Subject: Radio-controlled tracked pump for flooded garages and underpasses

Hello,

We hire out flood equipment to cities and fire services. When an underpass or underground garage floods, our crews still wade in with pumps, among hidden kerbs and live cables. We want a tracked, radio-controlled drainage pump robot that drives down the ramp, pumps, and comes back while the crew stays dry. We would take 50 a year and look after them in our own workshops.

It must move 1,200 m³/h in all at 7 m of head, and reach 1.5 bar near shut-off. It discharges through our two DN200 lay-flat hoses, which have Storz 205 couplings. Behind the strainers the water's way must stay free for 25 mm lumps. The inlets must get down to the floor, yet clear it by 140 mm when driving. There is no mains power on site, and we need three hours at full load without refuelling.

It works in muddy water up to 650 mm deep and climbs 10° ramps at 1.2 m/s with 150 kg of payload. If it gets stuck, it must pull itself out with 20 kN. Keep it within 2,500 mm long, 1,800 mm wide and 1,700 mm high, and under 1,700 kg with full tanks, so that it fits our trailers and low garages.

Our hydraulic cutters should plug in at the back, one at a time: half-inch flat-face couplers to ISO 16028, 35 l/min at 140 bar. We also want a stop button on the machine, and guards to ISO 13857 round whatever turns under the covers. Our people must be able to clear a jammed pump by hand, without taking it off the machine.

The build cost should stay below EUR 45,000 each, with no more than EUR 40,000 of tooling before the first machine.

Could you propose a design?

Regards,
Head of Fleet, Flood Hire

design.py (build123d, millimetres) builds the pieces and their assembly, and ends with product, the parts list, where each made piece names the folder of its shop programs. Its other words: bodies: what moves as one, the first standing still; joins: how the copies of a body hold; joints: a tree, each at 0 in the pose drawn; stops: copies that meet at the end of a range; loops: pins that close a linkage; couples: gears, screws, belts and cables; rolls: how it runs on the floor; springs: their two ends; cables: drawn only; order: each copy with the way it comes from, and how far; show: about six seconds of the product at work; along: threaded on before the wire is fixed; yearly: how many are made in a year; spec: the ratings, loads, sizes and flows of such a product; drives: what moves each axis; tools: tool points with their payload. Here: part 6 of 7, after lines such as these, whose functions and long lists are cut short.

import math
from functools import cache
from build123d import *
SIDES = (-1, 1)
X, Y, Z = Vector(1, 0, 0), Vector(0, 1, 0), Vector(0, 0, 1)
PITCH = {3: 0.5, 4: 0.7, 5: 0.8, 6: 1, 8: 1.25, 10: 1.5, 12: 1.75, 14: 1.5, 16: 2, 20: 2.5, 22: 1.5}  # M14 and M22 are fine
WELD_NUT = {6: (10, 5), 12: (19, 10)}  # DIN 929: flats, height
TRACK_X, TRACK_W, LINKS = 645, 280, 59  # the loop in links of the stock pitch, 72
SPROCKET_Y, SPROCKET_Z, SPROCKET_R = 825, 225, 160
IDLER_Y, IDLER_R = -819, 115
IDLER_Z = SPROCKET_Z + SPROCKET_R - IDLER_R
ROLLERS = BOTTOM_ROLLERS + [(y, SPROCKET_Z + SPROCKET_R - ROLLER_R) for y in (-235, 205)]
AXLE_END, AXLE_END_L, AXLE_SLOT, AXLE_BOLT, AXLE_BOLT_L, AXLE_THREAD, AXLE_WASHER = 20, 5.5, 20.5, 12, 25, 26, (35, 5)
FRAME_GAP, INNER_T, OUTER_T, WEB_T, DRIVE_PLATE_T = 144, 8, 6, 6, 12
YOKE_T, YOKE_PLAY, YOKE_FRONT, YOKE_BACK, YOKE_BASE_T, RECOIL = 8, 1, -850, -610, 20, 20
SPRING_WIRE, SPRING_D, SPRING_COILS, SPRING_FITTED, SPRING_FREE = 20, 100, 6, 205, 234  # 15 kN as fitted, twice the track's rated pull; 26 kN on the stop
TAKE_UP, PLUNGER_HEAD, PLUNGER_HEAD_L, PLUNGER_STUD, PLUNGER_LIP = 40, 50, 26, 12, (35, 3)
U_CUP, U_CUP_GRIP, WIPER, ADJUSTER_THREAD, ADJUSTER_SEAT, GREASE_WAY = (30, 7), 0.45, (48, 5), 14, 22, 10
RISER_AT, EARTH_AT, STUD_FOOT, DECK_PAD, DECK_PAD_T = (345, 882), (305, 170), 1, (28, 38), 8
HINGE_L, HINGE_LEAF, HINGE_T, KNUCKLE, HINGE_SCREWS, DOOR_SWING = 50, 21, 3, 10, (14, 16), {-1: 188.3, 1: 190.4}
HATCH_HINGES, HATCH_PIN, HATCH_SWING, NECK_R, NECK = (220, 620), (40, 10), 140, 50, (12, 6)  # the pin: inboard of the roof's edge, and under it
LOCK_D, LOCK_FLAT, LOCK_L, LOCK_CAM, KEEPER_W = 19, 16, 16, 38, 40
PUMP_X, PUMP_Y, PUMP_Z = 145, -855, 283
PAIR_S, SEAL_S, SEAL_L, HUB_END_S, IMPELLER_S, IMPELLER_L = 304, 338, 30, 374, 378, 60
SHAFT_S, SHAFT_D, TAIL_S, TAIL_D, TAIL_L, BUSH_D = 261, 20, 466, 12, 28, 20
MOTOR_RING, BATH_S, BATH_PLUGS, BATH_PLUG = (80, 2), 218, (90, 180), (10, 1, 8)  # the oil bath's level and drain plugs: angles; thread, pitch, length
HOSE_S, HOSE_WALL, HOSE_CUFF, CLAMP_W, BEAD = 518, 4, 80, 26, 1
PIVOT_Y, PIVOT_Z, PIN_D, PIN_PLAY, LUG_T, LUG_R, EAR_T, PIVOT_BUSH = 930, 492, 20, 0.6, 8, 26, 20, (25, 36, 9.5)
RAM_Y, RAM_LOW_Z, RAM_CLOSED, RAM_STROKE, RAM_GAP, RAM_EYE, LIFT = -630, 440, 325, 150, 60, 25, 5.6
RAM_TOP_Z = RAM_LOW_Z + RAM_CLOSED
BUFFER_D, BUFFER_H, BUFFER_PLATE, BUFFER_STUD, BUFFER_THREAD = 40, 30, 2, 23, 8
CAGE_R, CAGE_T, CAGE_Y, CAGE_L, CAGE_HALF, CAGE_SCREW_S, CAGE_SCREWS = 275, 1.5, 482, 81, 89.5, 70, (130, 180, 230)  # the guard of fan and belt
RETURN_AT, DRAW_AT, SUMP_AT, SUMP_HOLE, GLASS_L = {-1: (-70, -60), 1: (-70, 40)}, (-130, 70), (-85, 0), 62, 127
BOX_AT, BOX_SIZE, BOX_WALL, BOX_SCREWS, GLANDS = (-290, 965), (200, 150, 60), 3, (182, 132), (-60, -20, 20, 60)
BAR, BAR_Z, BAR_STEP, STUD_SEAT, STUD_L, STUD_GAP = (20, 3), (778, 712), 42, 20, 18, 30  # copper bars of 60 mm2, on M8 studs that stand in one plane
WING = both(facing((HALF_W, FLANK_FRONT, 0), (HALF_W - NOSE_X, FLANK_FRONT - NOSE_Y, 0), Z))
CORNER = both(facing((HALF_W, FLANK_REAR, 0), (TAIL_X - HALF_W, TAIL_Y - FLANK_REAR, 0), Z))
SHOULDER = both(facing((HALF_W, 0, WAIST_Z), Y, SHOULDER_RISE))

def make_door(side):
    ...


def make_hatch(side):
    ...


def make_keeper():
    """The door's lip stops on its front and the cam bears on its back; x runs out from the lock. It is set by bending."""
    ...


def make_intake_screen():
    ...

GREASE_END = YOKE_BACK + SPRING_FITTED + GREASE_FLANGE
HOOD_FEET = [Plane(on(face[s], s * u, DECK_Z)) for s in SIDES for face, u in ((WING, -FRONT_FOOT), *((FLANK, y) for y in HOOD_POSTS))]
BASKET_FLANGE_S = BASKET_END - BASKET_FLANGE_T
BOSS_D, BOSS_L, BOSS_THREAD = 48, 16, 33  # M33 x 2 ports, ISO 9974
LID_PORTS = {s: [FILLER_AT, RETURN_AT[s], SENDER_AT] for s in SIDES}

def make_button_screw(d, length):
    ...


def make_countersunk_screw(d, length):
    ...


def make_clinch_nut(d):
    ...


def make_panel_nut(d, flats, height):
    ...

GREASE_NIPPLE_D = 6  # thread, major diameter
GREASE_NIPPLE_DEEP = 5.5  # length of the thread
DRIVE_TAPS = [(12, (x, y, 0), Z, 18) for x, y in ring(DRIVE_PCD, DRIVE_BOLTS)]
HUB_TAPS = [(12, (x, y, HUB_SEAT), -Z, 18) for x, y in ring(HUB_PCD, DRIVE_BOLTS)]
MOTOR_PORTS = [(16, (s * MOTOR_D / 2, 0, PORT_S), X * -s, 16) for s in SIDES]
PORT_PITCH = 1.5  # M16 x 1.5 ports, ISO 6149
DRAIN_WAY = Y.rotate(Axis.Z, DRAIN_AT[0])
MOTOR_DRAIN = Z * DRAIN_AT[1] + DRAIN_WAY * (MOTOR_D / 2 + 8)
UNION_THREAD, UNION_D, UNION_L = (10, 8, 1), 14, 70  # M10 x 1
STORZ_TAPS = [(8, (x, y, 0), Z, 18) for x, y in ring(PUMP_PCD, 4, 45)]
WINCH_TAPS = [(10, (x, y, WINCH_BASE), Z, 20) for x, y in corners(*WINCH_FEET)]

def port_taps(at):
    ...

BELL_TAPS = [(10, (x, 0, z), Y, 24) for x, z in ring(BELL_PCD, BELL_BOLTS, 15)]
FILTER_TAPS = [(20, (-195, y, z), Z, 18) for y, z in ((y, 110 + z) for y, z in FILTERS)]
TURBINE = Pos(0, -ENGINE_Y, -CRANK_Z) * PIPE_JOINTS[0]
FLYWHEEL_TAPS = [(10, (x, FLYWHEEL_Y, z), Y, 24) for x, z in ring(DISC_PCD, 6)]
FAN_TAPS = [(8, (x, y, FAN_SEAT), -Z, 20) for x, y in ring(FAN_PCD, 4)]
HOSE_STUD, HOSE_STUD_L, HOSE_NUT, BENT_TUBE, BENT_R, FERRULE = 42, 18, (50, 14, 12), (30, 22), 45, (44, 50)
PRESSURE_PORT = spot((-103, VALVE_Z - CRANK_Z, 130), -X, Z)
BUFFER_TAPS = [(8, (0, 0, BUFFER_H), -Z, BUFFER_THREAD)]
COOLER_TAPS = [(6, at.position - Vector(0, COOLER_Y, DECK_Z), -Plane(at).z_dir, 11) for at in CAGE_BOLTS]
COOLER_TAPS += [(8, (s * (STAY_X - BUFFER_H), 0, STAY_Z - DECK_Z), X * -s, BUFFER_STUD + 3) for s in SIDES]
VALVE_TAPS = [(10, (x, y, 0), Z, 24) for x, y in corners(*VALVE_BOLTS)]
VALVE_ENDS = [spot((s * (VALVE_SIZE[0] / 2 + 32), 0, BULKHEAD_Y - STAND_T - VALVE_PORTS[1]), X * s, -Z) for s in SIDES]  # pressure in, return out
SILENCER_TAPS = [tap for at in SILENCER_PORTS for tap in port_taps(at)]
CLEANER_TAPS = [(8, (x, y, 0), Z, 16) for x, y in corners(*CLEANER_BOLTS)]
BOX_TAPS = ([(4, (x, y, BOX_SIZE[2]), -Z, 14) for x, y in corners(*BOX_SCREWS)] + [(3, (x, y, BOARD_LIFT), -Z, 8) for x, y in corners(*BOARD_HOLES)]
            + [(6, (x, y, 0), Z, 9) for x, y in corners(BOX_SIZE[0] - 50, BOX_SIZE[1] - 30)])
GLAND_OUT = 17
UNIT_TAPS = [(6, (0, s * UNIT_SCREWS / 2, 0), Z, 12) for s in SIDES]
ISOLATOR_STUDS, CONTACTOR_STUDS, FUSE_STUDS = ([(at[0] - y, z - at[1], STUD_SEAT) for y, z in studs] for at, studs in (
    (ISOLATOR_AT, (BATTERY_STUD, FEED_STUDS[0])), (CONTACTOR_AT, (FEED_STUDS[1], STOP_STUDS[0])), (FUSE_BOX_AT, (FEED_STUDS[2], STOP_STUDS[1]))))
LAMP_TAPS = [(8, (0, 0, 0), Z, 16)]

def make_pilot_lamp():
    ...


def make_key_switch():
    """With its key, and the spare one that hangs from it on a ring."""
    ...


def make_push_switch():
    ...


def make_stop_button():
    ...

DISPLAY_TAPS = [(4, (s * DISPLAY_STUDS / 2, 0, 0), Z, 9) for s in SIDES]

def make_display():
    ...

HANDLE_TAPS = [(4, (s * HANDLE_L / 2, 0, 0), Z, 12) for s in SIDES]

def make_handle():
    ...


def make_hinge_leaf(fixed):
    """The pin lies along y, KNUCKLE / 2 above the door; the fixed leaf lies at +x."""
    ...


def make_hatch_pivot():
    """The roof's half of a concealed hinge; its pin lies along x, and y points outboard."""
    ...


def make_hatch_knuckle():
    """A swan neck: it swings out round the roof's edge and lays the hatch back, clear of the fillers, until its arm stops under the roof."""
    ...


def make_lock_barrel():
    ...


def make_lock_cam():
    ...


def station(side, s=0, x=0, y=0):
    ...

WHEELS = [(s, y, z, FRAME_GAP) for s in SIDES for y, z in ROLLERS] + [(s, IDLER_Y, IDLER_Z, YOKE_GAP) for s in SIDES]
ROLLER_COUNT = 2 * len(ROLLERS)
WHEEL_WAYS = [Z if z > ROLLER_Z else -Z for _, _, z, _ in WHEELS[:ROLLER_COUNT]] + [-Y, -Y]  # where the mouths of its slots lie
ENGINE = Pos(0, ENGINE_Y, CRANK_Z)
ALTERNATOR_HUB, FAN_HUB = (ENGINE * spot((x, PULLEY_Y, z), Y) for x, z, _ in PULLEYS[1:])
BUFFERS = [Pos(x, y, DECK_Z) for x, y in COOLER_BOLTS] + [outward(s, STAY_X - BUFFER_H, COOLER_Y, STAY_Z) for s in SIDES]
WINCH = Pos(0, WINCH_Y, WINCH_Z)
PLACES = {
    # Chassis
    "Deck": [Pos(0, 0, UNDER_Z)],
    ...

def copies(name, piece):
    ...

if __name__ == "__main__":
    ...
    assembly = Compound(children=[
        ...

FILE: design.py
        *copies("Gauge clinch nut", make_clinch_nut(4)),  # Gauge clinch nut
        *copies("Display", make_display()),  # Display
        *copies("Display screw", make_button_screw(4, 8)),  # Display screw
        *copies("Charge lamp", make_pilot_lamp()),  # Charge lamp
        *copies("Key switch", make_key_switch()),  # Key switch
        *copies("Mode switch", make_push_switch()),  # Mode switch
        *copies("Stop button", make_stop_button()),  # Stop button
        *copies("Switch nut", make_panel_nut(22, 27, 5)),  # Switch nut
        *copies("Right door", make_door(-1)),  # Right door
        *copies("Left door", make_door(1)),  # Left door
        *copies("Right hatch", make_hatch(-1)),  # Right hatch
        *copies("Left hatch", make_hatch(1)),  # Left hatch
        *copies("Hinge fixed leaf", make_hinge_leaf(True)),  # Hinge fixed leaf
        *copies("Hinge door leaf", make_hinge_leaf(False)),  # Hinge door leaf
        *copies("Jamb screw", make_countersunk_screw(4, 8)),  # Jamb screw
        *copies("Jamb nut", make_clinch_nut(4)),  # Jamb nut
        *copies("Door screw", make_countersunk_screw(4, 8)),  # Door screw
        *copies("Door nut", make_clinch_nut(4)),  # Door nut
        *copies("Hatch pivot", make_hatch_pivot()),  # Hatch pivot

        *copies("Hatch knuckle", make_hatch_knuckle()),  # Hatch knuckle
        *copies("Keeper", make_keeper()),  # Keeper
        *copies("Lock barrel", make_lock_barrel()),  # Lock barrel
        *copies("Lock cam", make_lock_cam()),  # Lock cam
        *copies("Lock nut", make_panel_nut(LOCK_D, 22, 3)),  # Lock nut
        *copies("Handle", make_handle()),  # Handle
        *copies("Handle screw", make_button_screw(4, 10)),  # Handle screw
        *copies("Intake screen", make_intake_screen()),  # Intake screen
        *copies("Screen screw", make_button_screw(4, 8)),  # Screen screw
        *copies("Screen nut", make_clinch_nut(4)),  # Screen nut
    ])


# ---------------------------------------------------------------- Pieces

TURQUOISE, TEAL, SLATE, BLACK = "#3fe0dc paint", "#17505e paint", "#2b3d46 paint", "black paint"
MILD, STRONG, SHAFT_STEEL = "mild steel S235", "structural steel S355", "alloy steel 42CrMo4"
STAINLESS, HARD_STAINLESS = "stainless steel 304", "stainless steel 420"


def made(material, finish, *kinds, **more):
    return {kind: {"folder": kind.lower().replace(" ", "_"), "material": material, "finish": finish, **more} for kind in kinds}


def standard(size, *kinds, finish="zinc steel"):
    return {kind: {"bought": size, "finish": finish} for kind in kinds}


def bought(name, *parts, **more):
    """One unit as it is sold, and its parts: (piece, material, finish, grams, threads...)."""
    return {kind: {"bought": name, "material": material, "finish": finish, "grams": grams, **({"threads": threads} if threads else {}), **more}
            for kind, material, finish, grams, *threads in parts}


def thread(d, start, end, male=False, pitch=None):
    return {"male": male, "d": d, "pitch": pitch or PITCH[d], "from": list(Vector(start)), "to": list(Vector(end))}


def tapped(taps, pitch=None):
    return [thread(d, at, Vector(at) + way * depth, pitch=pitch) for d, at, way, depth in taps]


def stem(d, length, pitch=None, male=True):
    return thread(d, (0, 0, 0), Z * -length, male, pitch)


def stud_thread(at):
    return thread(HOSE_STUD, at.position, (at * Pos(0, 0, -HOSE_STUD_L)).position, True, 2)


def power_threads(studs):
    return [*tapped(UNIT_TAPS), *(thread(8, Vector(p) + Z * STUD_L, p, True) for p in studs)]


PIECES = {
    **made(MILD, TURQUOISE, "Roof", "Right shoulder", "Left shoulder", "Right side panel", "Left side panel",
           "Nose panel", "Tail panel", "Right chin", "Left chin", "Right spoiler cheek",
           "Left spoiler cheek", "Hood foot", "Hood post", "Hood knee", "Roof bar", "Lamp bracket", "Keeper",
           "Pocket fascia", "Right pocket wall", "Left pocket wall", "Pocket shelf"),
    **made(MILD, TEAL, "Front grille", "Rear grille", "Grille rib", "Right door", "Left door", "Right track cover", "Left track cover",
           "Hub lid", "Idler lid"),
    **made(MILD, SLATE, "Bonnet lid", "Right hatch", "Left hatch"),
    **made(MILD, BLACK, "Deck", "Deck pad", "Deck rail", "Nose bar", "Tail bar", "Soffit", "Cover post", "Cover pad", "Bulkhead",
           "Electrics stand", "Cleaner stand", "Hose hanger", "Tool plate",
           "Adapter plate", "Battery strap", "Battery fence", "Tank floor", "Tank outer wall", "Fuel tank wall",
           "Oil tank wall", "Fuel tank lid", "Oil tank lid", "Tank weir", "Tank boss", "Suction stub", "Filter ring",
           "Hand hole ring", "Hand hole cover", "Air baffle", "Right cooler post", "Left cooler post", "Guard band", "Right guard front", "Left guard front"),
    **made(STRONG, BLACK, "Arch", "Inner plate", "Drive plate", "Outer plate", "Frame web", "Frame cap", "Anvil", "Pivot lug", "Ram tower",
           "Yoke arm", "Yoke base", "Yoke plate", "End plate", "Pivot ear", "Ram lug",
           "Cradle rail", "Cradle bar", "Winch plate"),
    **made(STAINLESS, "stainless steel", "Control panel", "Intake screen", "Exhaust flange", "Exhaust stub", "Outlet plate",
           "Front pipe", "Tailpipe", "Pipe flange", "Front stay", "Tail stay",
           "Strainer face", "Strainer ring", "Basket", "Basket flange", "Basket trap", "Tie rod", "Impeller", "Wear ring", "Ram spacer", "Wheel shim"),
    **made(HARD_STAINLESS, "stainless steel", "Wheel sleeve", "Idler sleeve", "Plunger"),
    **made(HARD_STAINLESS, "stainless steel", "Pump shaft", threads=[thread(16, Z * (TAIL_S - 4), Z * (IMPELLER_S + IMPELLER_L), True)]),
    **made("rubber NBR", "black rubber", "Hand hole gasket"),
    **made("aluminium A356", "#3a3d40 paint", "Inlet housing", "Diffuser"),
    **made("phosphor bronze", "bronze", "Tail bush", "Pivot bush"),
    **made("wear steel 450 HB", BLACK, "Sprocket"),
    **made("ductile iron", BLACK, "Idler", "Roller"),
    **made(SHAFT_STEEL, "zinc steel", "Roller axle", "Idler axle", "Grease cylinder", "Pivot pin", "Ram pin"),
    **made(SHAFT_STEEL, "zinc steel", "Grease bolt", threads=[thread(AXLE_BOLT, Z * -AXLE_BOLT_L, Z * -4, True)]),
    **made("spring steel", BLACK, "Recoil spring"),
    **made("FR4", "green", "Controller board"),
    **made("copper", "red paint", "Feed bar", "Stop bar"),
    # Every screw that has no lock nut is set with threadlocker.
    **standard("ISO4762 M3x8", "Board screw"),
    **standard("ISO4762 M4x12", "Lid screw"),
    **standard("ISO4762 M6x12", "Stand screw"),
    **standard("ISO4762 M6x30", "Cleat screw"),
    **standard("ISO4762 M8x16", "Lamp screw"),
    **standard("ISO4762 M8x20", "Filter screw", finish="stainless steel"),
    **standard("ISO4762 M8x25", "Motor screw", "Tie screw", finish="stainless steel"),
    **standard("ISO4762 M8x30", "Storz screw", finish="stainless steel"),
    **standard("ISO4762 M8x35", "Case screw", finish="stainless steel"),
    **standard("ISO4762 M8x45", "Pump screw", finish="stainless steel"),
    **standard("ISO4762 M10x25", "Disc screw"),
    **standard("ISO4762 M10x35", "Adapter screw"),
    **standard("ISO4762 M12x35", "Drive screw", "Sprocket screw"),
    **standard("ISO4762 M16x30", "Post screw", finish="stainless steel"),
    **standard("ISO4762 M16x40", "Oil pump screw"),
    **standard("ISO7380 M4x8", "Panel screw", "Gauge screw", "Display screw", "Screen screw", finish="stainless steel"),
    **standard("ISO10642 M4x8", "Jamb screw", "Door screw", finish="stainless steel"),
    **standard("ISO7380 M4x10", "Handle screw", finish="stainless steel"),
    **standard("ISO7380 M5x8", "Face screw", "Wax screw", finish="stainless steel"),
    **standard("TAPPING 4.8x9.5", "Tail screw"),
    **standard("ISO7380 M6x10", "Trap screw", "Guard screw", finish="stainless steel"),
    **standard("ISO7380 M6x12", "Cover screw", "Baffle screw", "Track lid screw", finish="stainless steel"),
    **standard("ISO7380 M8x12", "Pad screw", finish="stainless steel"),
    **standard("ISO7380 M8x20", "Ear screw", finish="stainless steel"),
    **standard("ISO4017 M8x10", "Buffer bolt"),
    **standard("ISO4017 M8x12", "Cooler bolt"),
    **standard("ISO4017 M8x16", "Cleaner bolt", "Earth bolt"),
    **standard("ISO4017 M8x20", "Silencer bolt", "Tank bolt", "Strap bolt", "Stay bolt", "Fan bolt", "Hand hole bolt"),
    **standard("ISO4017 M8x20", "Pipe bolt", finish="stainless steel"),
    **standard("ISO4017 M10x16", "Hood bolt", "Outlet bolt"),
    **standard("ISO4017 M10x20", "Valve bolt"),
    **standard("ISO4017 M10x30", "Winch bolt"),
    **standard("ISO4017 M12x25", "Axle bolt"),
    **standard("ISO7040 M8", "Stud nut", "Silencer nut"),
    **standard("ISO7040 M12", "Mount nut", "Plunger nut"),
    **standard("ISO7040 M16", "Pin nut"),
    **standard("ISO7040 M16", "Impeller nut", finish="stainless steel"),
    **standard("ISO7040 M20", "Preload nut"),
    **standard("ISO7089 M16", "Pin washer", "Impeller washer", finish="stainless steel"),
    **standard("CLINCH M4", "Panel clinch nut", "Jamb nut", "Door nut", "Screen nut"),
    "Gauge clinch nut": {"bought": "CLINCH M4", "material": "hardened stainless steel", "finish": "stainless steel"},  # A286, for stainless sheet up to 90 HRB
    **standard("CLINCH M6", "Cover nut", "Track lid nut"),
    **standard("BEARING 6205", "Wheel bearing inner", "Wheel bearing outer", finish="steel"),  # 2RS, greased for life
    **standard("ORING 199x3", "O-ring", finish="black rubber"),
    **standard("ORING 80x2", "Motor O-ring", finish="black rubber"),
    **standard("GLAND M16", "Box gland", finish="black plastic"),
    **bought("angular contact ball bearing 7205 B, 25 x 52 x 15", ("Pump bearing inner", "steel", "steel", 45), ("Pump bearing outer", "steel", "steel", 90)),
    **bought("tapered roller bearing ISO 355 T3CC025, d25 D52 T16.25, C0 33 kN",
             ("Idler bearing cone", "steel", "steel", 100), ("Idler bearing cup", "steel", "steel", 50)),
    **bought("rotary shaft seal 35 x 52 x 7, type AS, nbr", *((kind, "rubber", "black rubber", 18) for kind in ("Wheel seal", "Idler seal"))),
    **bought("shim ring 25 x 35 x 1, steel, DIN 988, made up from rings of 0.1 to 1 to set the end play", ("Idler shim", "steel", "steel", 3.7)),
    **bought("grease nipple M6, DIN 71412 A, straight", ("Grease nipple", "steel", "zinc steel", 3.1, stem(GREASE_NIPPLE_D, GREASE_NIPPLE_DEEP))),
    **bought("hardened clamping washer DIN 6340 M12, 35 x 5", ("Axle washer", "steel", "zinc steel", 32)),
    **bought("hydraulic rod seal 30 x 40 x 7, polyurethane u-cup, 400 bar", ("Plunger seal", "TPU", "blue plastic", 4)),
    **bought("wiper ring 40 x 48 x 5, polyurethane, metal cased", ("Plunger wiper", "TPU", "blue plastic", 8)),
    **bought("cartridge mechanical seal 25 x 52 x 30 for silty water, SiC on SiC, rubber-sheathed case, stainless sleeve with O-ring",
             ("Pump seal", "stainless steel", "stainless steel", 170), ("Seal sleeve", "stainless steel", "stainless steel", 190)),
    **bought("jaw coupling hub, size 28, steel, bore 20 with keyway", ("Coupling hub", "steel", "blackened steel", 920)),
    **bought("jaw coupling spider, size 28, 98 Shore A, 160 N m", ("Coupling spider", "TPU", "red plastic", 25)),
    **bought("taper screw plug DIN906 M10x1, stainless", ("Bath plug", "stainless steel", "stainless steel", 4, stem(BATH_PLUG[0], BATH_PLUG[2], BATH_PLUG[1]))),
    **bought("bore circlip DIN 472 52 x 2, groove 55 x 2.15, stainless", ("Circlip", "stainless spring steel", "stainless steel", 8), flexible=True),
    **bought("parallel key DIN6885 A 6 x 6 x 32, C45", ("Coupling key", "steel", "steel", 9)),
    **bought("parallel key DIN6885 A 6 x 6 x 45, stainless", ("Impeller key", "stainless steel", "stainless steel", 12)),
    **bought("track adjuster valve M14 x 1.5, 600 bar, with check valve and captive bleed screw",
             ("Grease valve", "steel", "zinc steel", 45, stem(ADJUSTER_THREAD, 12))),
    **bought("panel nut M22 x 1.5", *((kind, "brass", "nickel", 10, thread(22, (0, 0, 0), Z * 5)) for kind in ("Socket nut", "Coupler nut", "Switch nut"))),
    **bought("rubber track 280 x 72 x 59 links, with steel cores and cords", ("Track", "rubber", "#2e2b29 rubber", 84000)),
    **bought("hydraulic travel drive: piston motor 20 cm3, planetary gearbox 33:1, spring brake, 2000 N m",
             ("Drive case", "cast iron", BLACK, 19000, *tapped(DRIVE_TAPS)), ("Drive hub", "cast iron", "#26282a paint", 18000, *tapped(HUB_TAPS))),
    **bought("hydraulic axial piston motor 25 cm3, 250 bar, 3000 rpm, submersible, with anti-cavitation valve",
             ("Pump motor", "cast iron", BLACK, 6400, *tapped(MOTOR_PORTS, PORT_PITCH),
              thread(UNION_THREAD[0], MOTOR_DRAIN, MOTOR_DRAIN - DRAIN_WAY * 10, pitch=UNION_THREAD[2])),
             ("Motor shaft", "steel", "steel", 1350)),
    **bought("hydraulic long elbow M16 x 1.5, adjustable", ("Motor elbow", "steel", "blackened steel", 260, stem(16, 12, PORT_PITCH))),
    **bought("hydraulic long straight adapter M10 x 1, 70 mm, for DN6 hose", ("Drain union", "steel", "blackened steel", 85, stem(*UNION_THREAD))),
    **bought("hydraulic cylinder 40/25 x 150, eye ends for 20 mm pins, 180 bar, with load-holding valve",
             ("Ram barrel", "steel", BLACK, 2309), ("Ram rod", "steel", "chrome", 1469)),
    **bought("discharge hose DN200, TPU, 6 bar", ("Discharge hose", "rubber", "#b3141f rubber", 3600)),
    **bought("bolt hose clamp 201-213, stainless", ("Hose clamp", "stainless steel", "stainless steel", 320)),
    **bought("Storz coupling 205 with flange and DN200 hose tail", ("Storz coupling", "aluminium", "aluminium", 5600, *tapped(STORZ_TAPS)),
             ("Storz gasket", "rubber", "black rubber", 40)),
    **bought("electric winch with DC motor 12 V 1.3 kW, 20 kN, planetary gearbox 150:1 with load brake and overload cut-out at 24 kN, IP67",
             ("Winch", "aluminium", "#2c2c30 paint", 10500, *tapped(WINCH_TAPS)), ("Winch drum", "steel", "zinc steel", 2300)),
    **bought("compacted steel wire rope 7 mm x 11 m, grade 2160, breaking load 47 kN, with an eye", ("Winch rope", "steel", "zinc steel", 2500)),
    **bought("diesel engine, 4 cylinders, 2.5 l, turbo, 60 kW at 2600 rpm, SAE 4, with 12 V starter, 90 A alternator, CAN governor, "
             "its own loom, fan hub and exhaust shields",
             ("Engine", "cast iron", "#3b4046 paint", 185000, *tapped(BELL_TAPS + FILTER_TAPS + port_taps(TURBINE))),
             ("Crankshaft", "steel", "steel", 42000, *tapped(FLYWHEEL_TAPS)),
             ("Fan pulley", "steel", "blackened steel", 2400, *tapped(FAN_TAPS)), ("Alternator pulley", "steel", "zinc steel", 700)),
    **bought("ribbed belt 6PK 1000", ("Fan belt", "rubber", "black rubber", 110)),
    **bought("engine fan 500 mm, 8 blades, blowing, 3000 rpm", ("Fan", "PA6-GF30", "black plastic", 1400)),
    **bought("spin-on filter M20", ("Engine filter", "steel", "white paint", 600, thread(20, (0, 0, 0), Z * 14, True))),
    **bought("rubber buffer mount 75 x 50 M12, two studs 37 mm", ("Mount lower plate", "steel", "zinc steel", 134, stem(12, 37)),
             ("Mount rubber", "rubber", "black rubber", 218), ("Mount upper plate", "steel", "zinc steel", 134, stem(12, 37))),
    **bought("flexible flywheel coupling 400 N m, bore 31.75 with keyway", ("Drive disc", "steel", "blackened steel", 4200)),
    **bought("load-sensing piston pump 63 cm3, 164 l/min, with power limit and pressure cut-off at 250 bar, self-priming to 2600 rpm, SAE C",
             ("Oil pump", "cast iron", BLACK, 29000, stud_thread(PRESSURE_PORT)), ("Oil pump shaft", "steel", "steel", 6800)),
    **bought("flow-sharing load-sensing valve bank, 6 sections, 12 V coils of 1.5 A, 180 l/min, with main relief at 275 bar, signal bleed, "
             "a relief at each work port and the tool section limited to 40 l/min at 155 bar",
             ("Valve bank", "cast iron", "zinc steel", 29000, *tapped(VALVE_TAPS), *map(stud_thread, VALVE_ENDS))),
    **bought("hose fitting DN25, 90 deg bent tube, swivel nut M42 x 2, 420 bar", ("Valve elbow", "steel", "zinc steel", 900, stem(HOSE_STUD, HOSE_NUT[1], 2, False))),
    **bought("hose fitting DN25, 45 deg bent tube, swivel nut M42 x 2, 420 bar", ("Pump elbow", "steel", "zinc steel", 780, stem(HOSE_STUD, HOSE_NUT[1], 2, False))),
    **bought("radiator 45 kW and oil cooler 15 kW in one pack, with shroud for a 500 mm fan", ("Cooler", "aluminium", "aluminium", 30000, *tapped(COOLER_TAPS))),
    **bought("rubber buffer mount 40 x 30 M8, stud 23 mm and tapped hole", ("Buffer foot", "steel", "zinc steel", 28, stem(8, BUFFER_STUD)),
             ("Buffer rubber", "rubber CR", "black rubber", 36.6), ("Buffer head", "steel", "zinc steel", 22.2, *tapped(BUFFER_TAPS))),
    **bought("self-adhesive EPDM foam strip 15 x 10, 120 C", ("Baffle seal", "foam", "black rubber", 40)),
    **bought("coolant header tank 2 l, translucent, with pressure cap 1 bar", ("Header tank", "PP", "white plastic", 450)),
    **bought("exhaust silencer 160 x 500 in a 12 mm insulating jacket", ("Silencer", "stainless steel", "stainless steel", 8200, *tapped(SILENCER_TAPS))),
    **bought("flexible exhaust bellows 50 x 200, stainless, with liner and weld ends, 20 mm axial and 15 mm sideways travel",
             ("Exhaust bellows", "stainless steel", "stainless steel", 520)),
    **bought("two-bolt exhaust gasket 50, bolts 100 apart, graphite on steel", ("Pipe gasket", "steel", "blackened steel", 20)),
    **bought("exhaust lagging for 50 mm pipe, 12 mm glass felt in foil, 650 C, laced with wire", ("Front lagging", "glass felt", "aluminium", 210),
             ("Tail lagging", "glass felt", "aluminium", 280)),
    **bought("loose jacket for exhaust bellows, 9 mm glass felt in foil, 650 C, laced with wire", ("Bellows lagging", "glass felt", "aluminium", 90)),
    **bought("dry air cleaner 170 x 330 with bracket and threaded inserts", ("Air cleaner", "PP", "black plastic", 2600, *tapped(CLEANER_TAPS))),
    **bought("filler breather cap M33 x 2", ("Filler cap", "steel", "zinc steel", 250, stem(BOSS_THREAD, 14, 2))),
    **bought("tank-top return filter 250 l/min, 10 um, with bypass, flange O-ring and down tube", ("Return filter", "aluminium", "aluminium", 2600)),
    **bought("tank return fitting M33 x 2, three hose ports, with down tube", ("Return fitting", "aluminium", "aluminium", 450, stem(BOSS_THREAD, 14, 2))),
    **bought("magnetic drain plug DIN910 M33 x 2, with sealing ring", ("Drain plug", "steel", "zinc steel", 190, stem(BOSS_THREAD, 14, 2))),
    **bought("tank level sender 520 mm, M33 x 2", ("Level sender", "stainless steel", "stainless steel", 350, stem(BOSS_THREAD, 14, 2))),
    **bought("fuel hose fitting M33 x 2", ("Draw fitting", "steel", "zinc steel", 220, stem(BOSS_THREAD, 14, 2))),
    **bought("level glass 127 mm, with two M12 banjo bolts", ("Level glass", "PA6", "black plastic", 190,
            *(thread(12, (0, s * GLASS_L / 2, 0), (0, s * GLASS_L / 2, -20), True) for s in SIDES))),
    **bought("hexagon weld nut DIN 929 M12", ("Glass nut", "steel", "steel", 14, thread(12, (0, 0, 0), Z * WELD_NUT[12][1]))),
    **bought("hexagon weld nut DIN 929 M6, stainless", ("Trap nut", "stainless steel", "stainless steel", 2.5, thread(6, (0, 0, 0), Z * WELD_NUT[6][1]))),
    **bought("weld stud M8 x 20, ISO 13918 PT, steel 4.8, copper plated", ("Weld stud", "steel", "copper", 7, thread(8, Z * 20, Z * STUD_FOOT, True))),
    **bought("tube cable lug 50 mm2, M8", ("Earth lug", "copper", "tin", 32)),
    **bought("tube cable lug 50 mm2, M8, with red heat-shrink sleeve", ("Power lug", "copper", "tin", 33)),
    **bought("cable cleat for three cables of 13 mm", ("Cable cleat", "PA6", "black plastic", 40)),
    **bought("lead-acid starter battery 12 V 100 Ah, L5", ("Battery", "PP", "black plastic", 23500)),
    **bought("double battery terminal fuse, 300 A and 125 A, with pole clamp and cover", ("Battery fuse", "brass", "red plastic", 240)),
    **bought("die-cast enclosure 200 x 150 x 64, IP67", ("Control box", "aluminium", "grey paint", 700, *tapped(BOX_TAPS),
                                                         *(thread(16, (x, -BOX_SIZE[1] / 2, GLAND_OUT), (x, 8 - BOX_SIZE[1] / 2, GLAND_OUT), pitch=1.5)
                                                           for x in GLANDS))),
    **bought("lid with gasket for enclosure 200 x 150", ("Control lid", "aluminium", "grey paint", 300)),
    **bought("radio remote receiver 2.4 GHz, 12 V, CAN, with stop relay, coaxial socket and threaded inserts, IP67",
             ("Receiver", "PA6", "#e0a010 plastic", 600, *tapped(UNIT_TAPS))),
    **bought("CAN fuse and relay box 12 V, two feeds on M8 studs, 12 fuses, 6 relays of 40 A, winch fuse 150 A, reversing contactor and threaded inserts, IP67",
             ("Fuse box", "PA6", "black plastic", 1100, *power_threads(FUSE_STUDS))),
    **bought("battery isolator switch 12 V 300 A, with M8 studs and threaded inserts", ("Isolator", "PA6", "red plastic", 320, *power_threads(ISOLATOR_STUDS))),
    **bought("main contactor 12 V 200 A, normally open, with M8 studs and threaded inserts, IP67",
             ("Stop contactor", "PA6", "black plastic", 430, *power_threads(CONTACTOR_STUDS))),
    **bought("flange nut M8, smooth, class 8, zinc plated, DIN 6923", ("Terminal nut", "steel", "zinc steel", 7.9, thread(8, (0, 0, 0), Z * 8))),
    **bought("insulating cap for an M8 terminal stud", ("Stud cap", "TPE", "red plastic", 3)),
    **bought("LED work lamp 12 V 27 W, 80 x 80, IP67", ("Lamp body", "aluminium", BLACK, 330, *tapped(LAMP_TAPS)), ("Lamp lens", "PC", "white plastic", 40)),
    **bought("LED beacon 12 V 3 W, red, with threaded insert", ("Beacon base", "ABS", "black plastic", 90, *tapped(LAMP_TAPS)),
             ("Beacon lens", "PC", "#c01028 plastic", 60)),
    **bought("circular panel socket M22 with plug, 2 poles, 5 A", ("Beacon socket", "brass", "nickel", 50, stem(22, 16))),
    **bought("low dome antenna 2.4 GHz, 50 ohm, for a metal panel, M22 x 1.5 neck with coaxial socket, IP67", ("Antenna", "PC", "black plastic", 25, stem(22, 16))),
    **bought("flat-face quick coupler socket ISO 16028, half inch, bulkhead", ("Tool socket", "steel", "zinc steel", 380, stem(22, 26))),
    **bought("flat-face quick coupler plug ISO 16028, half inch, bulkhead", ("Tool nipple", "steel", "zinc steel", 200, stem(22, 26))),
    **bought("dust cap for half-inch quick coupler", ("Dust cap", "TPE", "#f47a20 plastic", 12)),
    **bought("rubber grommet for a 66 mm hole in 6 mm plate", ("Arch grommet", "rubber", "black rubber", 17)),
    **bought("rubber grommet for a 66 mm hole in 5 mm plate", ("Deck grommet", "rubber", "black rubber", 16)),
    **bought("rubber grommet for a 66 mm hole in 1.5 mm sheet", ("Baffle grommet", "rubber", "black rubber", 13)),
    **bought("rubber grommet, oblong 180 x 34", ("Level trim", "rubber", "black rubber", 20)),
    **bought("panel pressure gauge 60, 0 to 400 bar, front flange", ("Gauge case", "stainless steel", "stainless steel", 200),
             ("Gauge dial", "aluminium", "white paint", 10)),
    **bought("CAN display 12 V 2 W, 86 x 62, with threaded inserts", ("Display", "ABS", "black plastic", 150, *tapped(DISPLAY_TAPS))),
    **bought("pilot lamp 22 mm, 12 V, red", ("Charge lamp", "PC", "red plastic", 20, stem(22, 30))),
    **bought("key start switch 22 mm, 12 V 10 A", ("Key switch", "zinc", "#3a3a3a plastic", 70, stem(22, 30))),
    **bought("latching push switch 22 mm, 12 V 5 A", ("Mode switch", "stainless steel", "stainless steel", 30, stem(22, 30))),
    **bought("emergency stop button 22 mm, 30 mm head, twist release, 2 NC, 10 A", ("Stop button", "PA6", "red plastic", 55, stem(22, 40))),
    **bought("bow handle 86 mm, M4", ("Handle", "stainless steel", "stainless steel", 50, *tapped(HANDLE_TAPS))),
    **bought("butt hinge 50 x 42 x 3, stainless, countersunk", ("Hinge fixed leaf", "stainless steel", "stainless steel", 35),
             ("Hinge door leaf", "stainless steel", "stainless steel", 25)),
    **bought("concealed weld-on swan-neck hinge, removable 6 mm pin", ("Hatch pivot", "steel", TURQUOISE, 85), ("Hatch knuckle", "steel", SLATE, 105)),
    **bought("cam lock 19 x 16, cam 38, keyed alike", ("Lock barrel", "zinc", "chrome", 18, stem(LOCK_D, LOCK_L, 1)), ("Lock cam", "steel", "zinc steel", 23),
             ("Lock nut", "steel", "zinc steel", 3, thread(LOCK_D, (0, 0, 0), Z * 3, pitch=1))),
}

# ---------------------------------------------------------------- Bodies, joins and joints

HAND = {-1: "Right", 1: "Left"}
COVERS = [(f"{HAND[s]} {kind}", s) for kind in ("door", "hatch") for s in SIDES]
WHEEL_NAMES = [f"{HAND[s].lower()} roller {k + 1}" for s in SIDES for k in range(len(ROLLERS))] + [f"{HAND[s].lower()} idler" for s in SIDES]
WHEEL_COPIES = [f"Roller-{k + 1}" for k in range(ROLLER_COUNT)] + ["Idler-1", "Idler-2"]


def every(*kinds):
    return [f"{kind}-{k + 1}" for kind in kinds for k in range(len(PLACES[kind]))]


def share(index, count, *kinds):
    """Of each kind, the copies in that one of so many equal shares."""
    return [copy for kind in kinds for n in [len(PLACES[kind]) // count] for copy in every(kind)[index * n:(index + 1) * n]]


def half(side, *kinds):
    return share(int(side > 0), 2, *kinds)


def wheel(k, *kinds):
    return share(k, len(WHEELS), *kinds)


def own(k, of_roller, of_idler):
    """That wheel's copies of the one kind or the other."""
    return share(k, ROLLER_COUNT, of_roller) if k < ROLLER_COUNT else share(k - ROLLER_COUNT, 2, of_idler)


def bearings(k):
    """The inner and the outer rings of that wheel."""
    return [own(k, "Wheel bearing inner", "Idler bearing cone"), own(k, "Wheel bearing outer", "Idler bearing cup")]


def axle_bolts(k):
    bolts = every("Axle bolt")
    return bolts[2 * k:2 * k + 2] if k < ROLLER_COUNT else [bolts[ROLLER_COUNT + k], every("Grease bolt")[k - ROLLER_COUNT]]


def tank_bosses(side):
    """Those on the lid, and the drain's."""
    *top, drain = every("Tank boss")[:-1][(len(LID_PORTS[-1]) + 1) * (side > 0):][:len(LID_PORTS[side]) + 1]
    return top, [drain]


def hood_feet(side):
    count = len(HOOD_FEET) // 2
    return every("Hood foot")[count * (side > 0):][:count]


def pocket_foot(side):
    return every("Hood foot")[len(HOOD_FEET) + (side > 0)]


def place(copy):
    kind, _, number = copy.rpartition("-")
    return Plane(PLACES[kind][int(number) - 1])


def join(how, firsts, seconds):
    """Each of the first to each of the second."""
    return [[a, b, how] for a in firsts for b in seconds]


def join_in_turn(how, firsts, seconds):
    """The first are shared out evenly among the second."""
    return [[a, seconds[k * len(seconds) // len(firsts)], how] for k, a in enumerate(firsts)]


def hinge(name, base, at, axis, moves=None, **more):
    return {"name": name, "type": "hinge", "on": base, "moves": moves or name, "at": list(Vector(at)), "axis": list(Vector(axis)), **more}


ROTOR = ("Pump shaft", "Pump bearing inner", "Seal sleeve", "Coupling key", "Impeller key", "Impeller",
         "Impeller washer", "Impeller nut", "Coupling hub", "Coupling spider", "Motor shaft")
BODIES = {
    "chassis": every("Deck"),
    **{name: [copy, *bearings(k)[1], *own(k, "Wheel seal", "Idler seal")] for k, (name, copy) in enumerate(zip(WHEEL_NAMES, WHEEL_COPIES))},
    "cradle": every("Yoke plate", "Cradle rail", "Cradle bar", "End plate", "Pivot ear", "Pivot bush", "Ram lug",
                    "Outlet plate", "Outlet bolt", "Storz coupling", "Storz gasket", "Storz screw",
                    "Discharge hose", "Hose clamp", "Inlet housing", "Diffuser", "Wear ring", "O-ring", "Motor O-ring", "Tail bush",
                    "Pump bearing outer", "Circlip", "Pump seal", "Pump motor", "Motor screw", "Motor elbow", "Drain union",
                    "Bath plug", "Pump screw", "Case screw", "Basket", "Basket flange", "Basket trap", "Trap nut", "Trap screw",
                    "Strainer ring", "Strainer face", "Face screw", "Tie rod", "Ear screw", "Tie screw")
              + share(0, 2, "Ram spacer", "Ram pin") + share(2, 4, "Pin washer", "Pin nut"),
    "ram barrel": every("Ram barrel"),
    "ram rod": every("Ram rod"),
    "crankshaft": every("Crankshaft", "Drive disc", "Disc screw", "Oil pump shaft"),
    "fan": every("Fan pulley", "Fan", "Fan bolt"),
    "alternator": every("Alternator pulley"),
    "winch drum": every("Winch drum", "Winch rope"),
    **{f"{name.lower()} lock": share(k, 4, "Lock cam") for k, (name, _) in enumerate(COVERS)},
}
HOOD_NUTS = [
    *join_in_turn("press", every("Cover nut"), ["Nose panel-1"] * 6 + ["Roof-1"] * 6 + ["Tail panel-1"] * 13
                  + ["Right shoulder-1"] * 4 + ["Right side panel-1"] * 2 + ["Left side panel-1"] * 2),
    *join_in_turn("press", every("Jamb nut"), every("Right side panel", "Left side panel")),
    *join("press", every("Panel clinch nut"), every("Left side panel")),
]
INNER_WALL, TANK_LID = {-1: "Fuel tank wall", 1: "Oil tank wall"}, {-1: "Fuel tank lid", 1: "Oil tank lid"}
JOINS = [
    # MAG welds of the chassis and the cradle
    *join("weld", every("Deck rail", "Nose bar", "Tail bar", "Arch", "Bulkhead", "Ram tower", "Electrics stand",
                        "Cleaner stand", "Right cooler post", "Left cooler post", "Winch plate", "Battery fence", "Deck pad"), every("Deck")),
    *join("weld", every("Arch"), every("Deck rail", "Inner plate")),
    *join_in_turn("weld", every("Arch"), every("Soffit")),
    *join_in_turn("weld", every("Drive plate"), every("Inner plate")),
    *join("weld", every("Drive plate"), every("Arch")[-1:]),
    *join_in_turn("weld", every("Pivot lug"), every("Deck rail")),
    *join_in_turn("weld", every("Cover post"), every("Outer plate")),
    *join_in_turn("weld", every("Cover pad"), every("Cover post")),
    *join("weld", every("Ram tower"), every("Bulkhead")),
    *join("weld", every("Hose hanger"), every("Nose bar")),
    *join_in_turn("weld", every("Yoke arm"), every("Yoke base")),
    *join("weld", every("Cradle rail"), every("Yoke plate", "End plate", "Cradle bar")),
    *join_in_turn("weld", every("Pivot ear"), every("Cradle rail")),
    *join("weld", every("Ram lug") + every("Cradle bar")[:1], every("Yoke plate")),
    *join("weld", every("Cradle bar")[-1:], every("End plate")),
    # TIG welds of the hood, the tanks and the stainless pieces
    *join("weld", every("Roof"), every("Right shoulder", "Left shoulder", "Nose panel", "Tail panel",
                                       "Right spoiler cheek", "Left spoiler cheek", "Roof bar", "Hatch pivot")),
    *join_in_turn("weld", every("Lamp bracket"), every("Nose panel", "Tail panel")),
    *join_in_turn("weld", every("Keeper"), every("Right side panel", "Left side panel", "Right shoulder", "Left shoulder")),
    *join_in_turn("weld", every("Hatch knuckle"), every("Right hatch", "Left hatch")),
    *join("weld", every("Grille rib"), every("Rear grille")),
    *join("weld", every("Exhaust stub"), every("Exhaust flange")),
    *join_in_turn("weld", every("Pipe flange"), every("Exhaust bellows", "Front pipe", "Tailpipe")),
    *join("weld", every("Exhaust bellows", "Front stay"), every("Front pipe")),
    *join("weld", every("Tail stay"), every("Tailpipe")),
    *join_in_turn("weld", every("Right guard front", "Left guard front"), every("Guard band")),
    *join_in_turn("weld", every("Basket"), every("Strainer ring")),
    *join_in_turn("weld", every("Basket flange"), every("Basket")),
    *join_in_turn("weld", every("Trap nut"), every("Basket")),
    *join("weld", every("Suction stub", "Hand hole ring", "Tank weir"), every("Oil tank wall")),
    *join("weld", every("Tank weir"), half(1, "Tank floor", "Tank outer wall")),
    *join("weld", every("Filter ring"), every("Oil tank lid")),
    *join("weld", every("Weld stud"), every("Fuel tank lid")),
    *join("weld", every("Tank boss")[-1:], every("Fuel tank wall")),
    # Press fits
    *join_in_turn("press", every("Wheel bearing outer", "Idler bearing cup"), WHEEL_COPIES),
    *join_in_turn("press", every("Plunger wiper"), every("Grease cylinder")),
    *join_in_turn("press", every("Wheel seal"), every("Roller")),
    *join_in_turn("press", every("Idler seal"), every("Idler")),
    *join_in_turn("press", every("Wear ring"), every("Diffuser")),
    *join_in_turn("press", every("Pump seal"), every("Inlet housing")),
    *join_in_turn("press", every("Tail bush"), every("Diffuser")),
    *join_in_turn("press", every("Pivot bush"), every("Pivot ear")),
    *join_in_turn("press", every("Dust cap"), [*(every("Tool socket")[k] for k in (0, 1, 3)), *every("Tool nipple")]),
    *join_in_turn("press", every("Stud cap"), every("Terminal nut")),
    *HOOD_NUTS,
    *join_in_turn("press", every("Door nut"), every("Right door", "Left door")),
    *join_in_turn("press", every("Track lid nut"), every("Right track cover", "Left track cover")),
    *join("press", every("Gauge clinch nut"), every("Control panel")),
    *join("press", every("Screen nut"), every("Left door")),
    # Clips, grommets and clamps
    *join_in_turn("snap", every("Circlip"), every("Inlet housing")),
    *join("linked", every("Winch rope"), every("Winch drum")),
    *join_in_turn("snap", every("Arch grommet"), every("Arch")),
    *join("snap", every("Deck grommet"), every("Deck")),
    *join("snap", every("Baffle grommet"), every("Air baffle")),
    *join("glue", every("Baffle seal"), every("Air baffle")),
    *join_in_turn("tie", every("Bellows lagging", "Front lagging", "Tail lagging"), every("Exhaust bellows", "Front pipe", "Tailpipe")),
    *join("clamp", every("Battery fuse"), every("Battery")),
    *join("snap", every("Level trim"), every("Left side panel")),
    *join_in_turn("clamp", every("Hose clamp"), every("Discharge hose")),
    *join_in_turn("clamp", every("Discharge hose"), every("Diffuser")),
    *join_in_turn("clamp", every("Discharge hose"), every("Storz coupling")),
]
JOINTS = [
    hinge("lift", "chassis", (0, PIVOT_Y, PIVOT_Z), X, "cradle", range=[0, LIFT]),
    hinge("ram swing", "chassis", (0, RAM_Y, RAM_TOP_Z), X, "ram barrel"),
    {"name": "ram", "type": "slide", "on": "ram barrel", "moves": "ram rod", "at": [0, RAM_Y, RAM_LOW_Z], "axis": [0, 0, -1], "range": [0, RAM_STROKE]},
    hinge("crankshaft", "chassis", ENGINE.position, -Y),
    hinge("fan", "chassis", FAN_HUB.position, -Y),
    hinge("alternator", "chassis", ALTERNATOR_HUB.position, -Y),
    hinge("winch drum", "chassis", WINCH.position, X),
]
STOPS = [{"joint": "ram", "at": at, "between": every("Ram rod", "Ram barrel")} for at in (0, RAM_STROKE)]
COUPLES = [{"follows": name, "drive": "crankshaft", "between": every(kind, "Crankshaft"), "belt": "Fan belt-1"}
           for name, kind in (("fan", "Fan pulley"), ("alternator", "Alternator pulley"))]
SPRINGS = []
DRIVEN = [
    # The relief at the ram's lowering port is set to 15 bar, so that the strainers settle on the floor.
    {"joint": "ram", "by": every("Ram barrel", "Ram rod"), "rated": 10000, "peak": 13800, "speed": 38, "brake": True},
    {"joint": "crankshaft", "by": every("Engine", "Crankshaft"), "rated": 220, "peak": 270, "speed": 15600},
    # 20 kN on the first layer take 720 W at the drum
    {"joint": "winch drum", "by": every("Winch", "Winch drum"), "rated": 590, "peak": 700, "speed": 70, "brake": True},
]

for side in SIDES:
    hand, idler = HAND[side].lower(), ROLLER_COUNT + (side > 0)
    [track], [sprocket], [panel], [shoulder] = half(side, "Track"), half(side, "Sprocket"), every(f"{HAND[side]} side panel"), every(f"{HAND[side]} shoulder")
    BODIES[f"{hand} sprocket"] = half(side, "Sprocket", "Drive hub", "Sprocket screw")
    BODIES[f"{hand} adjuster"] = half(side, "Grease cylinder", "Plunger wiper", "Preload nut")
    BODIES[f"{hand} yoke"] = half(side, "Yoke arm", "Yoke base", "Recoil spring", "Idler axle", "Idler bearing cone", "Idler shim", "Idler sleeve", "Grease nipple")
    BODIES[f"{hand} yoke"] += wheel(idler, "Wheel shim", "Axle washer") + axle_bolts(idler)
    BODIES[f"{hand} impeller"] = half(side, *ROTOR)
    BODIES[f"{hand} door"] = every(f"{HAND[side]} door") + half(side, "Hinge door leaf", "Door screw",
            "Door nut") + share(int(side > 0), 4, "Lock barrel", "Lock nut")
    BODIES[f"{hand} door"] += every("Intake screen", "Screen screw", "Screen nut") if side > 0 else share(0, 3, "Handle", "Handle screw")
    BODIES[f"{hand} hatch"] = every(f"{HAND[side]} hatch") + half(side, "Hatch knuckle") + share(2 + (side > 0), 4,
            "Lock barrel", "Lock nut") + share(1 + (side > 0), 3, "Handle", "Handle screw")
    JOINS += [
        *join("weld", half(side, "Frame web", "Frame cap", "Anvil"), half(side, "Inner plate", "Outer plate")),
        *join("weld", [panel], [shoulder, *every("Nose panel", "Tail panel", f"{HAND[side]} chin"), *hood_feet(side), *half(side, "Hood post")]),
        *join("weld", [shoulder], every("Nose panel", "Tail panel") + half(side, "Hood knee")),
        *join("weld", every(f"{HAND[side]} chin"), every("Nose panel")),
        *join("weld", every(f"{HAND[side]} spoiler cheek"), every("Tail panel")),
        *join_in_turn("weld", half(side, "Hood post"), hood_feet(side)[1:]),
        *join("weld", half(side, "Hood knee"), [half(side, "Hood post")[1], "Roof bar-2"]),
        *join("weld", every(f"{HAND[side]} pocket wall"), [*half(side, "Pocket fascia", "Pocket shelf"), pocket_foot(side)]),
        *join("weld", half(side, "Tank outer wall") + every(INNER_WALL[side]), half(side, "Tank floor") + every(TANK_LID[side])),
        *join("weld", tank_bosses(side)[0], every(TANK_LID[side])),
        *join("weld", tank_bosses(side)[1], half(side, "Tank floor")),
        *join("weld", half(side, "Tank outer wall"), every(INNER_WALL[side])),
        *join("weld", half(side, "Glass nut"), half(side, "Tank outer wall")),
    ]
    JOINTS += [
        hinge(f"{hand} sprocket", "chassis", (side * TRACK_X, SPROCKET_Y, SPROCKET_Z), X),
        {"name": f"{hand} tension", "type": "slide", "on": "chassis", "moves": f"{hand} adjuster", "at": [side * TRACK_X, GREASE_END, IDLER_Z],
         "axis": [0, 1, 0], "range": [0, TAKE_UP], "holds_by": "load"},
        {"name": f"{hand} recoil", "type": "slide", "on": f"{hand} adjuster", "moves": f"{hand} yoke",
         "at": [side * TRACK_X, IDLER_Y, IDLER_Z], "axis": [0, 1, 0], "range": [0, RECOIL]},
        hinge(f"{hand} impeller", "cradle", (side * PUMP_X, PUMP_Y + IMPELLER_S, PUMP_Z), Y),
        hinge(f"{hand} door", "chassis", place(half(side, "Hinge fixed leaf")[0]).offset(KNUCKLE / 2 + 0.2).origin,
              Z * side, range=[0, DOOR_SWING[side]], after={f"{hand} door lock": 90}),
        hinge(f"{hand} hatch", "chassis", place(half(side, "Hatch pivot")[0]).origin, Y * -side,
              range=[0, HATCH_SWING], after={f"{hand} hatch lock": 90}, holds_by="hand"),
    ]
    STOPS.append({"joint": f"{hand} door", "at": DOOR_SWING[side], "between": [panel, "Screen screw-1" if side > 0 else "Handle-1"]})
    STOPS.append({"joint": f"{hand} hatch", "at": HATCH_SWING, "between": [half(side, "Hatch knuckle")[0], "Roof-1"]})
    STOPS += [{"joint": f"{hand} recoil", "at": at, "between": half(side, "Yoke base", kind)} for at, kind in ((0, "Preload nut"), (RECOIL, "Grease cylinder"))]
    STOPS += [{"joint": f"{hand} tension", "at": at, "between": half(side, *kinds)}
              for at, kinds in ((0, ("Idler", "Track")), (TAKE_UP, ("Grease cylinder", "Plunger")))]
    SPRINGS.append({"copy": half(side, "Recoil spring")[0], "from": [f"{hand} yoke", [side * TRACK_X, YOKE_BACK, IDLER_Z]],
                    "to": [f"{hand} adjuster", [side * TRACK_X, YOKE_BACK + SPRING_FITTED, IDLER_Z]]})
    DRIVEN += [{"joint": f"{hand} sprocket", "by": half(side, "Drive case", "Drive hub"), "rated": 1200, "peak": 2000, "speed": 520, "brake": True},
               {"joint": f"{hand} impeller", "by": half(side, "Pump motor", "Motor shaft"), "rated": 75, "peak": 90, "speed": 15600}]

for name, copy, (side, y, z, gap) in zip(WHEEL_NAMES, WHEEL_COPIES, WHEELS):
    hand = HAND[side].lower()
    JOINTS.append(hinge(name, "chassis" if gap == FRAME_GAP else f"{hand} yoke", (side * TRACK_X, y, z), X))
    COUPLES.append({"follows": name, "drive": f"{hand} sprocket", "between": [copy, *half(side, "Sprocket")], "belt": half(side, "Track")[0]})

for (name, _), lock, keeper in zip(COVERS, every("Lock barrel"), every("Keeper")):
    JOINTS.append(hinge(f"{name.lower()} lock", name.lower(), place(lock).origin, place(lock).z_dir, range=[0, 90]))
    STOPS.append({"joint": name.lower(), "at": 0, "between": [f"{name}-1", keeper]})

# ---------------------------------------------------------------- Order of assembly


def put(which, way=None, travel=60):
    return [{"put": which, **({"from": list(way), "travel": travel} if way else {})}]

def fit(which, travel=45, way=1):
    """Each copy comes along its own z axis; those that come the same way share a step."""
    steps = {}
    for copy in which:
        steps.setdefault(tuple(round(v, 5) + 0 for v in place(copy).z_dir * way), []).append(copy)
    return [{"put": some, "from": list(direction), "travel": travel} for direction, some in steps.items()]


def singly(which, travel=45, way=1):
    return [step for copy in which for step in fit([copy], travel, way)]


def group(name, steps, way, travel):
    return [{"group": name, "steps": steps}, *put([f"@{name}"], way, travel)]


def wheel_steps(k, axle):
    rings = list(zip(*bearings(k)))
    steps = [*put([WHEEL_COPIES[k]]), *fit(rings[0]), *put([axle], X, 140), *fit(rings[1])]
    if k < ROLLER_COUNT:
        return [*steps, *fit(share(k, ROLLER_COUNT, "Wheel sleeve")), *fit(share(k, ROLLER_COUNT, "Wheel seal"), way=-1)]
    shims, seals, sleeves = (share(k - ROLLER_COUNT, 2, kind) for kind in ("Idler shim", "Idler seal", "Idler sleeve"))
    return [*steps, *fit(shims), *singly(seals), *fit(sleeves, way=-1)]


def hung(k, axle, travel):
    """The wheel goes into its slots with 2 mm to spare."""
    return [*group(WHEEL_NAMES[k], wheel_steps(k, axle), WHEEL_WAYS[k], travel), *put(wheel(k, "Wheel shim"), WHEEL_WAYS[k], 60),
            *fit(wheel(k, "Axle washer"), 20), *fit(axle_bolts(k))]


def track_frame(side):
    at, out = lambda *kinds: half(side, *kinds), X * side
    steps = [*put(at("Inner plate")), *put(at("Frame web"), out), *put(at("Anvil"), out), *put(at("Frame cap"), out),
             *put(at("Outer plate"), out), *fit(at("Cover post")), *fit(at("Cover pad"))]
    return group(f"{HAND[side]} track frame", steps, out, 100) + put(at("Drive plate"), Y)


def running_gear(side):
    at, out, idler = lambda *kinds: half(side, *kinds), X * side, ROLLER_COUNT + (side > 0)
    steps = [*group(f"{HAND[side]} plunger", [*put(at("Plunger")), *put(at("Plunger seal"), -Y, 20)], -Y, 600), *fit(at("Plunger nut"), 30)]
    steps += [step for k in range(ROLLER_COUNT) if WHEELS[k][0] == side for step in hung(k, f"Roller axle-{k + 1}", 110)]
    tensioner = [*put(at("Yoke base")), *put(at("Yoke arm")[:1], -X), *put(at("Yoke arm")[1:], X), *put(at("Recoil spring"), Y),
                 *put(at("Grease cylinder"), Y, 260), *fit(at("Preload nut", "Plunger wiper")), *hung(idler, at("Idler axle")[0], 200)]
    return [*steps, *group(f"{HAND[side]} tensioner", tensioner, -Y, 600), *fit(at("Grease valve", "Grease nipple")),
            *put(at("Drive case", "Drive hub"), out, 180), *fit(at("Drive screw"), 150),
            *put(at("Sprocket"), out, 150), *fit(at("Sprocket screw")), {"put": at("Track"), "in_place": "wound"}]


def water_pump(side):
    at = lambda *kinds: half(side, *kinds)
    rings, clips, hubs = list(zip(at("Pump bearing inner"), at("Pump bearing outer"))), at("Circlip"), at("Coupling hub")
    shaft = [*put(at("Pump shaft")), *put(rings[0], Y, 200), *put(rings[1], Y, 200), *fit(at("Coupling key"))]
    diffuser = [*put(at("Diffuser")), *put(at("Tail bush"), -Y, 130), *put(at("Wear ring"), -Y, 110), *put(at("O-ring"), -Y, 12)]
    basket = [*put(at("Strainer ring")), *put(at("Basket"), Y), *put(at("Basket flange"), Y), *fit(at("Trap nut"), 20), *put(at("Tie rod"), Y), *fit(at("Ear screw"))]
    motor = [*put(at("Pump motor", "Motor shaft")), *put(at("Motor O-ring"), Y, 45), *put(hubs[:1], Y, 45), *put(at("Coupling spider"), Y, 30)]
    along_basket = lambda kind: [{"put": [screw], "path": [[0, -60, 0], list((place(screw).origin - station(side, BASKET_FLANGE_S).position).normalized() * 4),
                                                           [0, -300, 0]]} for screw in at(kind)]
    pump = [*put(at("Inlet housing")), *group(f"{HAND[side]} pump shaft", shaft, -Y, 300), *put(clips[:1], -Y, 110),
            *put(at("Pump seal", "Seal sleeve"), Y, 170), *put(clips[1:], Y, 140), *fit(at("Impeller key")), *put(at("Impeller"), Y, 130),
            *fit(at("Impeller washer"), 70), *fit(at("Impeller nut"), 70), *put(hubs[1:], -Y, 100),
            *group(f"{HAND[side]} motor", motor, -Y, 70), *fit(at("Motor screw")), *fit(at("Bath plug"), 20),
            *group(f"{HAND[side]} diffuser", diffuser, Y, 160), *group(f"{HAND[side]} strainer", basket, -Y, 330),
            *along_basket("Case screw"), *fit(at("Motor elbow", "Drain union"), 80)]
    hose = [*put(at("Discharge hose")), *put(at("Hose clamp")[:1], -Y), *put(at("Hose clamp")[1:], Y, 80)]
    return [{"group": f"{HAND[side]} hose", "steps": hose}, {"put": [f"@{HAND[side]} hose"], "path": [[0, -HOSE_CUFF, 0], [0, 0, -300]]},
            *group(f"{HAND[side]} pump", pump, -Y, 260), *along_basket("Pump screw"), *fit(at("Tie screw")),
            *put(at("Basket trap"), -Z), *fit(at("Trap screw"), 20), *put(at("Strainer face"), -Y), *fit(at("Face screw"))]


def tank(side):
    """The fuel tank on the right, the oil tank on the left; each holds 58 l. The oil tank is cleaned through its hand hole after welding."""
    at, oil, fuel = lambda *kinds: half(side, *kinds), lambda *kinds: every(*kinds) * (side > 0), lambda *kinds: every(*kinds) * (side < 0)
    top, drain = tank_bosses(side)
    steps = [*put(at("Tank floor")), *put(at("Tank outer wall"), Z), *fit(at("Glass nut"), 30), *put(every(INNER_WALL[side]), Z),
             *put(every("Tank weir"), Z, 620) * (side > 0), *put(every(TANK_LID[side]), Z),
             *fit(top + drain + oil("Suction stub", "Filter ring", "Hand hole ring") + fuel("Tank boss")[-1:] + fuel("Weld stud")),
             *fit(at("Level glass", "Filler cap", "Drain plug") + oil("Hand hole gasket") + fuel("Draw fitting", "Header tank")),
             *fit(at("Return fitting", "Level sender") + oil("Return filter"), 540), *fit(oil("Hand hole cover")),
             *fit(oil("Hand hole bolt", "Filter screw") + fuel("Stud nut"), 30)]
    return group(f"{HAND[side]} tank", steps, Z, 700)


def buffers(*numbers):
    return [step for k in numbers for step in fit(share(k, len(BUFFERS), "Buffer foot", "Buffer rubber", "Buffer head"))]


def fan_guard(side):
    name = f"{HAND[side]} guard"
    return [{"group": name, "steps": [*put(half(side, "Guard band")), *put(every(f"{name} front"), -Y)]},
            {"put": [f"@{name}"], "path": [[side * (CAGE_R + 5), 0, 0], [0, 0, 600]]}]


def pocket(side):
    at, out = lambda *kinds: half(side, *kinds), CORNER[side].z_dir
    couplers = at("Tool socket", "Tool nipple")
    nuts = [nut for nut, coupler in zip(every("Coupler nut"), every("Tool socket", "Tool nipple")) if coupler in couplers]
    steps = [*put(every(f"{HAND[side]} pocket wall")), *put(at("Pocket shelf"), out), *put(at("Pocket fascia"), out), *put([pocket_foot(side)], -Y),
             *put(at("Tool plate"), X * side, 200), *fit(couplers), *fit(nuts)]
    return group(f"{HAND[side]} pocket", steps, out, 200)


def furniture(name):
    """What is fitted to a door or hatch once it is coated."""
    mine = lambda *kinds: [copy for copy in every(*kinds) if copy in BODIES[name.lower()]]
    return [*fit(mine("Lock barrel")), *fit(mine("Lock nut", "Handle", "Intake screen")), *fit(mine("Handle screw", "Screen screw"))]


def door(side):
    name, out = f"{HAND[side]} door", WING[side].z_dir
    steps = [*put(every(name)), *fit(half(side, "Door nut") + (every("Screen nut") if side > 0 else [])), *furniture(name)]
    hinges = [step for pair in zip(half(side, "Hinge fixed leaf"), half(side, "Hinge door leaf")) for step in put(pair, out)]
    return group(name, steps, out, 60) + hinges + fit(half(side, "Jamb screw", "Door screw"))


def hatch(side):
    # Its hinges are welded with the hatch in its opening; their pins are then pulled to coat it apart, which is no step here
    name, out = f"{HAND[side]} hatch", SHOULDER[side].z_dir
    pivots = [step for pivot in half(side, "Hatch pivot") for step in put([pivot], place(pivot).x_dir, 20)]
    return [*put(every(name), out), *put(half(side, "Hatch knuckle"), -Z), *pivots]


def clinched(name):
    """A panel of the hood, and the nuts that are pressed into it before it is welded."""
    return [*put(every(name)), *fit([nut for nut, panel, _ in HOOD_NUTS if panel in every(name)], 10)]


def hood_side(side):
    out, shoulder, panel = X * side, f"{HAND[side]} shoulder", f"{HAND[side]} side panel"
    return [*put(half(side, "Hood knee"), out, 200), *put(half(side, "Hood post"), out, 200),
            *(put(every(shoulder), out, 200) if side > 0 else group(shoulder, clinched(shoulder), out, 200)),
            *group(panel, clinched(panel), out, 200), *put(hood_feet(side), -Z)]


CHASSIS = [*put(every("Deck")), *fit(every("Deck pad"), 30), *put(every("Deck rail"), -Z),
           *put(every("Nose bar", "Tail bar"), -Z), *put(every("Hose hanger"), -Z),
           *put(every("Pivot lug"), -Z, 100), *put(every("Arch"), -Z, 100),
           *put(every("Soffit"), -Z, 330), *track_frame(-1), *track_frame(1),
           *put(every("Bulkhead", "Electrics stand", "Cleaner stand", "Right cooler post", "Left cooler post", "Winch plate", "Battery fence"), Z),
           *put(every("Ram tower"), Y)]
OUTLET = [*put(every("Outlet plate"), Y), *fit(every("Outlet bolt")), *[step for s in SIDES for step in put(half(s, "Storz coupling", "Storz gasket"), Y, 110)],
          *fit(every("Storz screw"), 110)]
CRADLE_STEPS = [*put(every("Cradle rail")), *put(every("Cradle bar"), Z), *put(every("Yoke plate"), -Y),
                *put(every("End plate"), Y), *put(every("Pivot ear"), Z), *put(every("Ram lug"), -Y),
                *fit(every("Pivot bush"), 20), *OUTLET, *water_pump(-1), *water_pump(1)]
POWER_SET = [*put(every("Engine", "Crankshaft", "Fan pulley", "Alternator pulley")), {"put": every("Fan belt"), "in_place": "wound"},
             *fit(every("Fan")), *fit(every("Fan bolt")), *fit(every("Engine filter"), 20, -1), *put(every("Drive disc"), -Y),
             *fit(every("Disc screw")), *put(every("Adapter plate"), -Y), *fit(every("Adapter screw")),
             *put(every("Oil pump", "Oil pump shaft"), -Y, 90), *fit(every("Oil pump screw"))]
FRONT_PIPE_STEPS = [*put(every("Front pipe")), *put(every("Exhaust bellows"), Y), *put(["Pipe flange-1"], Y), *put(["Pipe flange-2"], -Y), *put(every("Front stay"), -Z)]
TAILPIPE_STEPS = [*put(every("Tailpipe")), *put(["Pipe flange-3"], -Y), *put(every("Tail stay"), -Z)]
EXHAUST_STEPS = [*group("front pipe", FRONT_PIPE_STEPS, Z, 700), *group("tailpipe", TAILPIPE_STEPS, Z, 700), *put(every("Pipe gasket"), Z, 140),
                 *fit(every("Pipe bolt"), 25), *singly(every("Stay bolt"), 25),
                 *({"put": [copy], "in_place": "tied"} for copy in every("Bellows lagging", "Front lagging", "Tail lagging"))]
COOLER_STEPS = [*buffers(0, 1, 2, 3), {"group": "cooler", "steps": [*put(every("Cooler")), *buffers(4, 5)]}, {"put": ["@cooler"], "path": [[0, 60, 0], [0, 0, 750]]},
                *fit(every("Cooler bolt", "Buffer bolt"), 20), *fan_guard(-1), *fan_guard(1), *fit(every("Guard screw"), 20)]
CONTROL_BOX = [*put(every("Control box")), *fit(every("Controller board"), 60), *fit(every("Board screw")),
               *fit(every("Box gland")), *fit(every("Control lid")), *fit(every("Lid screw"))]
PANEL_STEPS = [*put(every("Control panel")), *fit(every("Gauge clinch nut")), *fit(every("Gauge case", "Gauge dial"), 60),
               *fit(every("Display", "Charge lamp", "Key switch", "Mode switch", "Stop button"), 60),
               *fit(every("Gauge screw", "Display screw", "Switch nut"))]
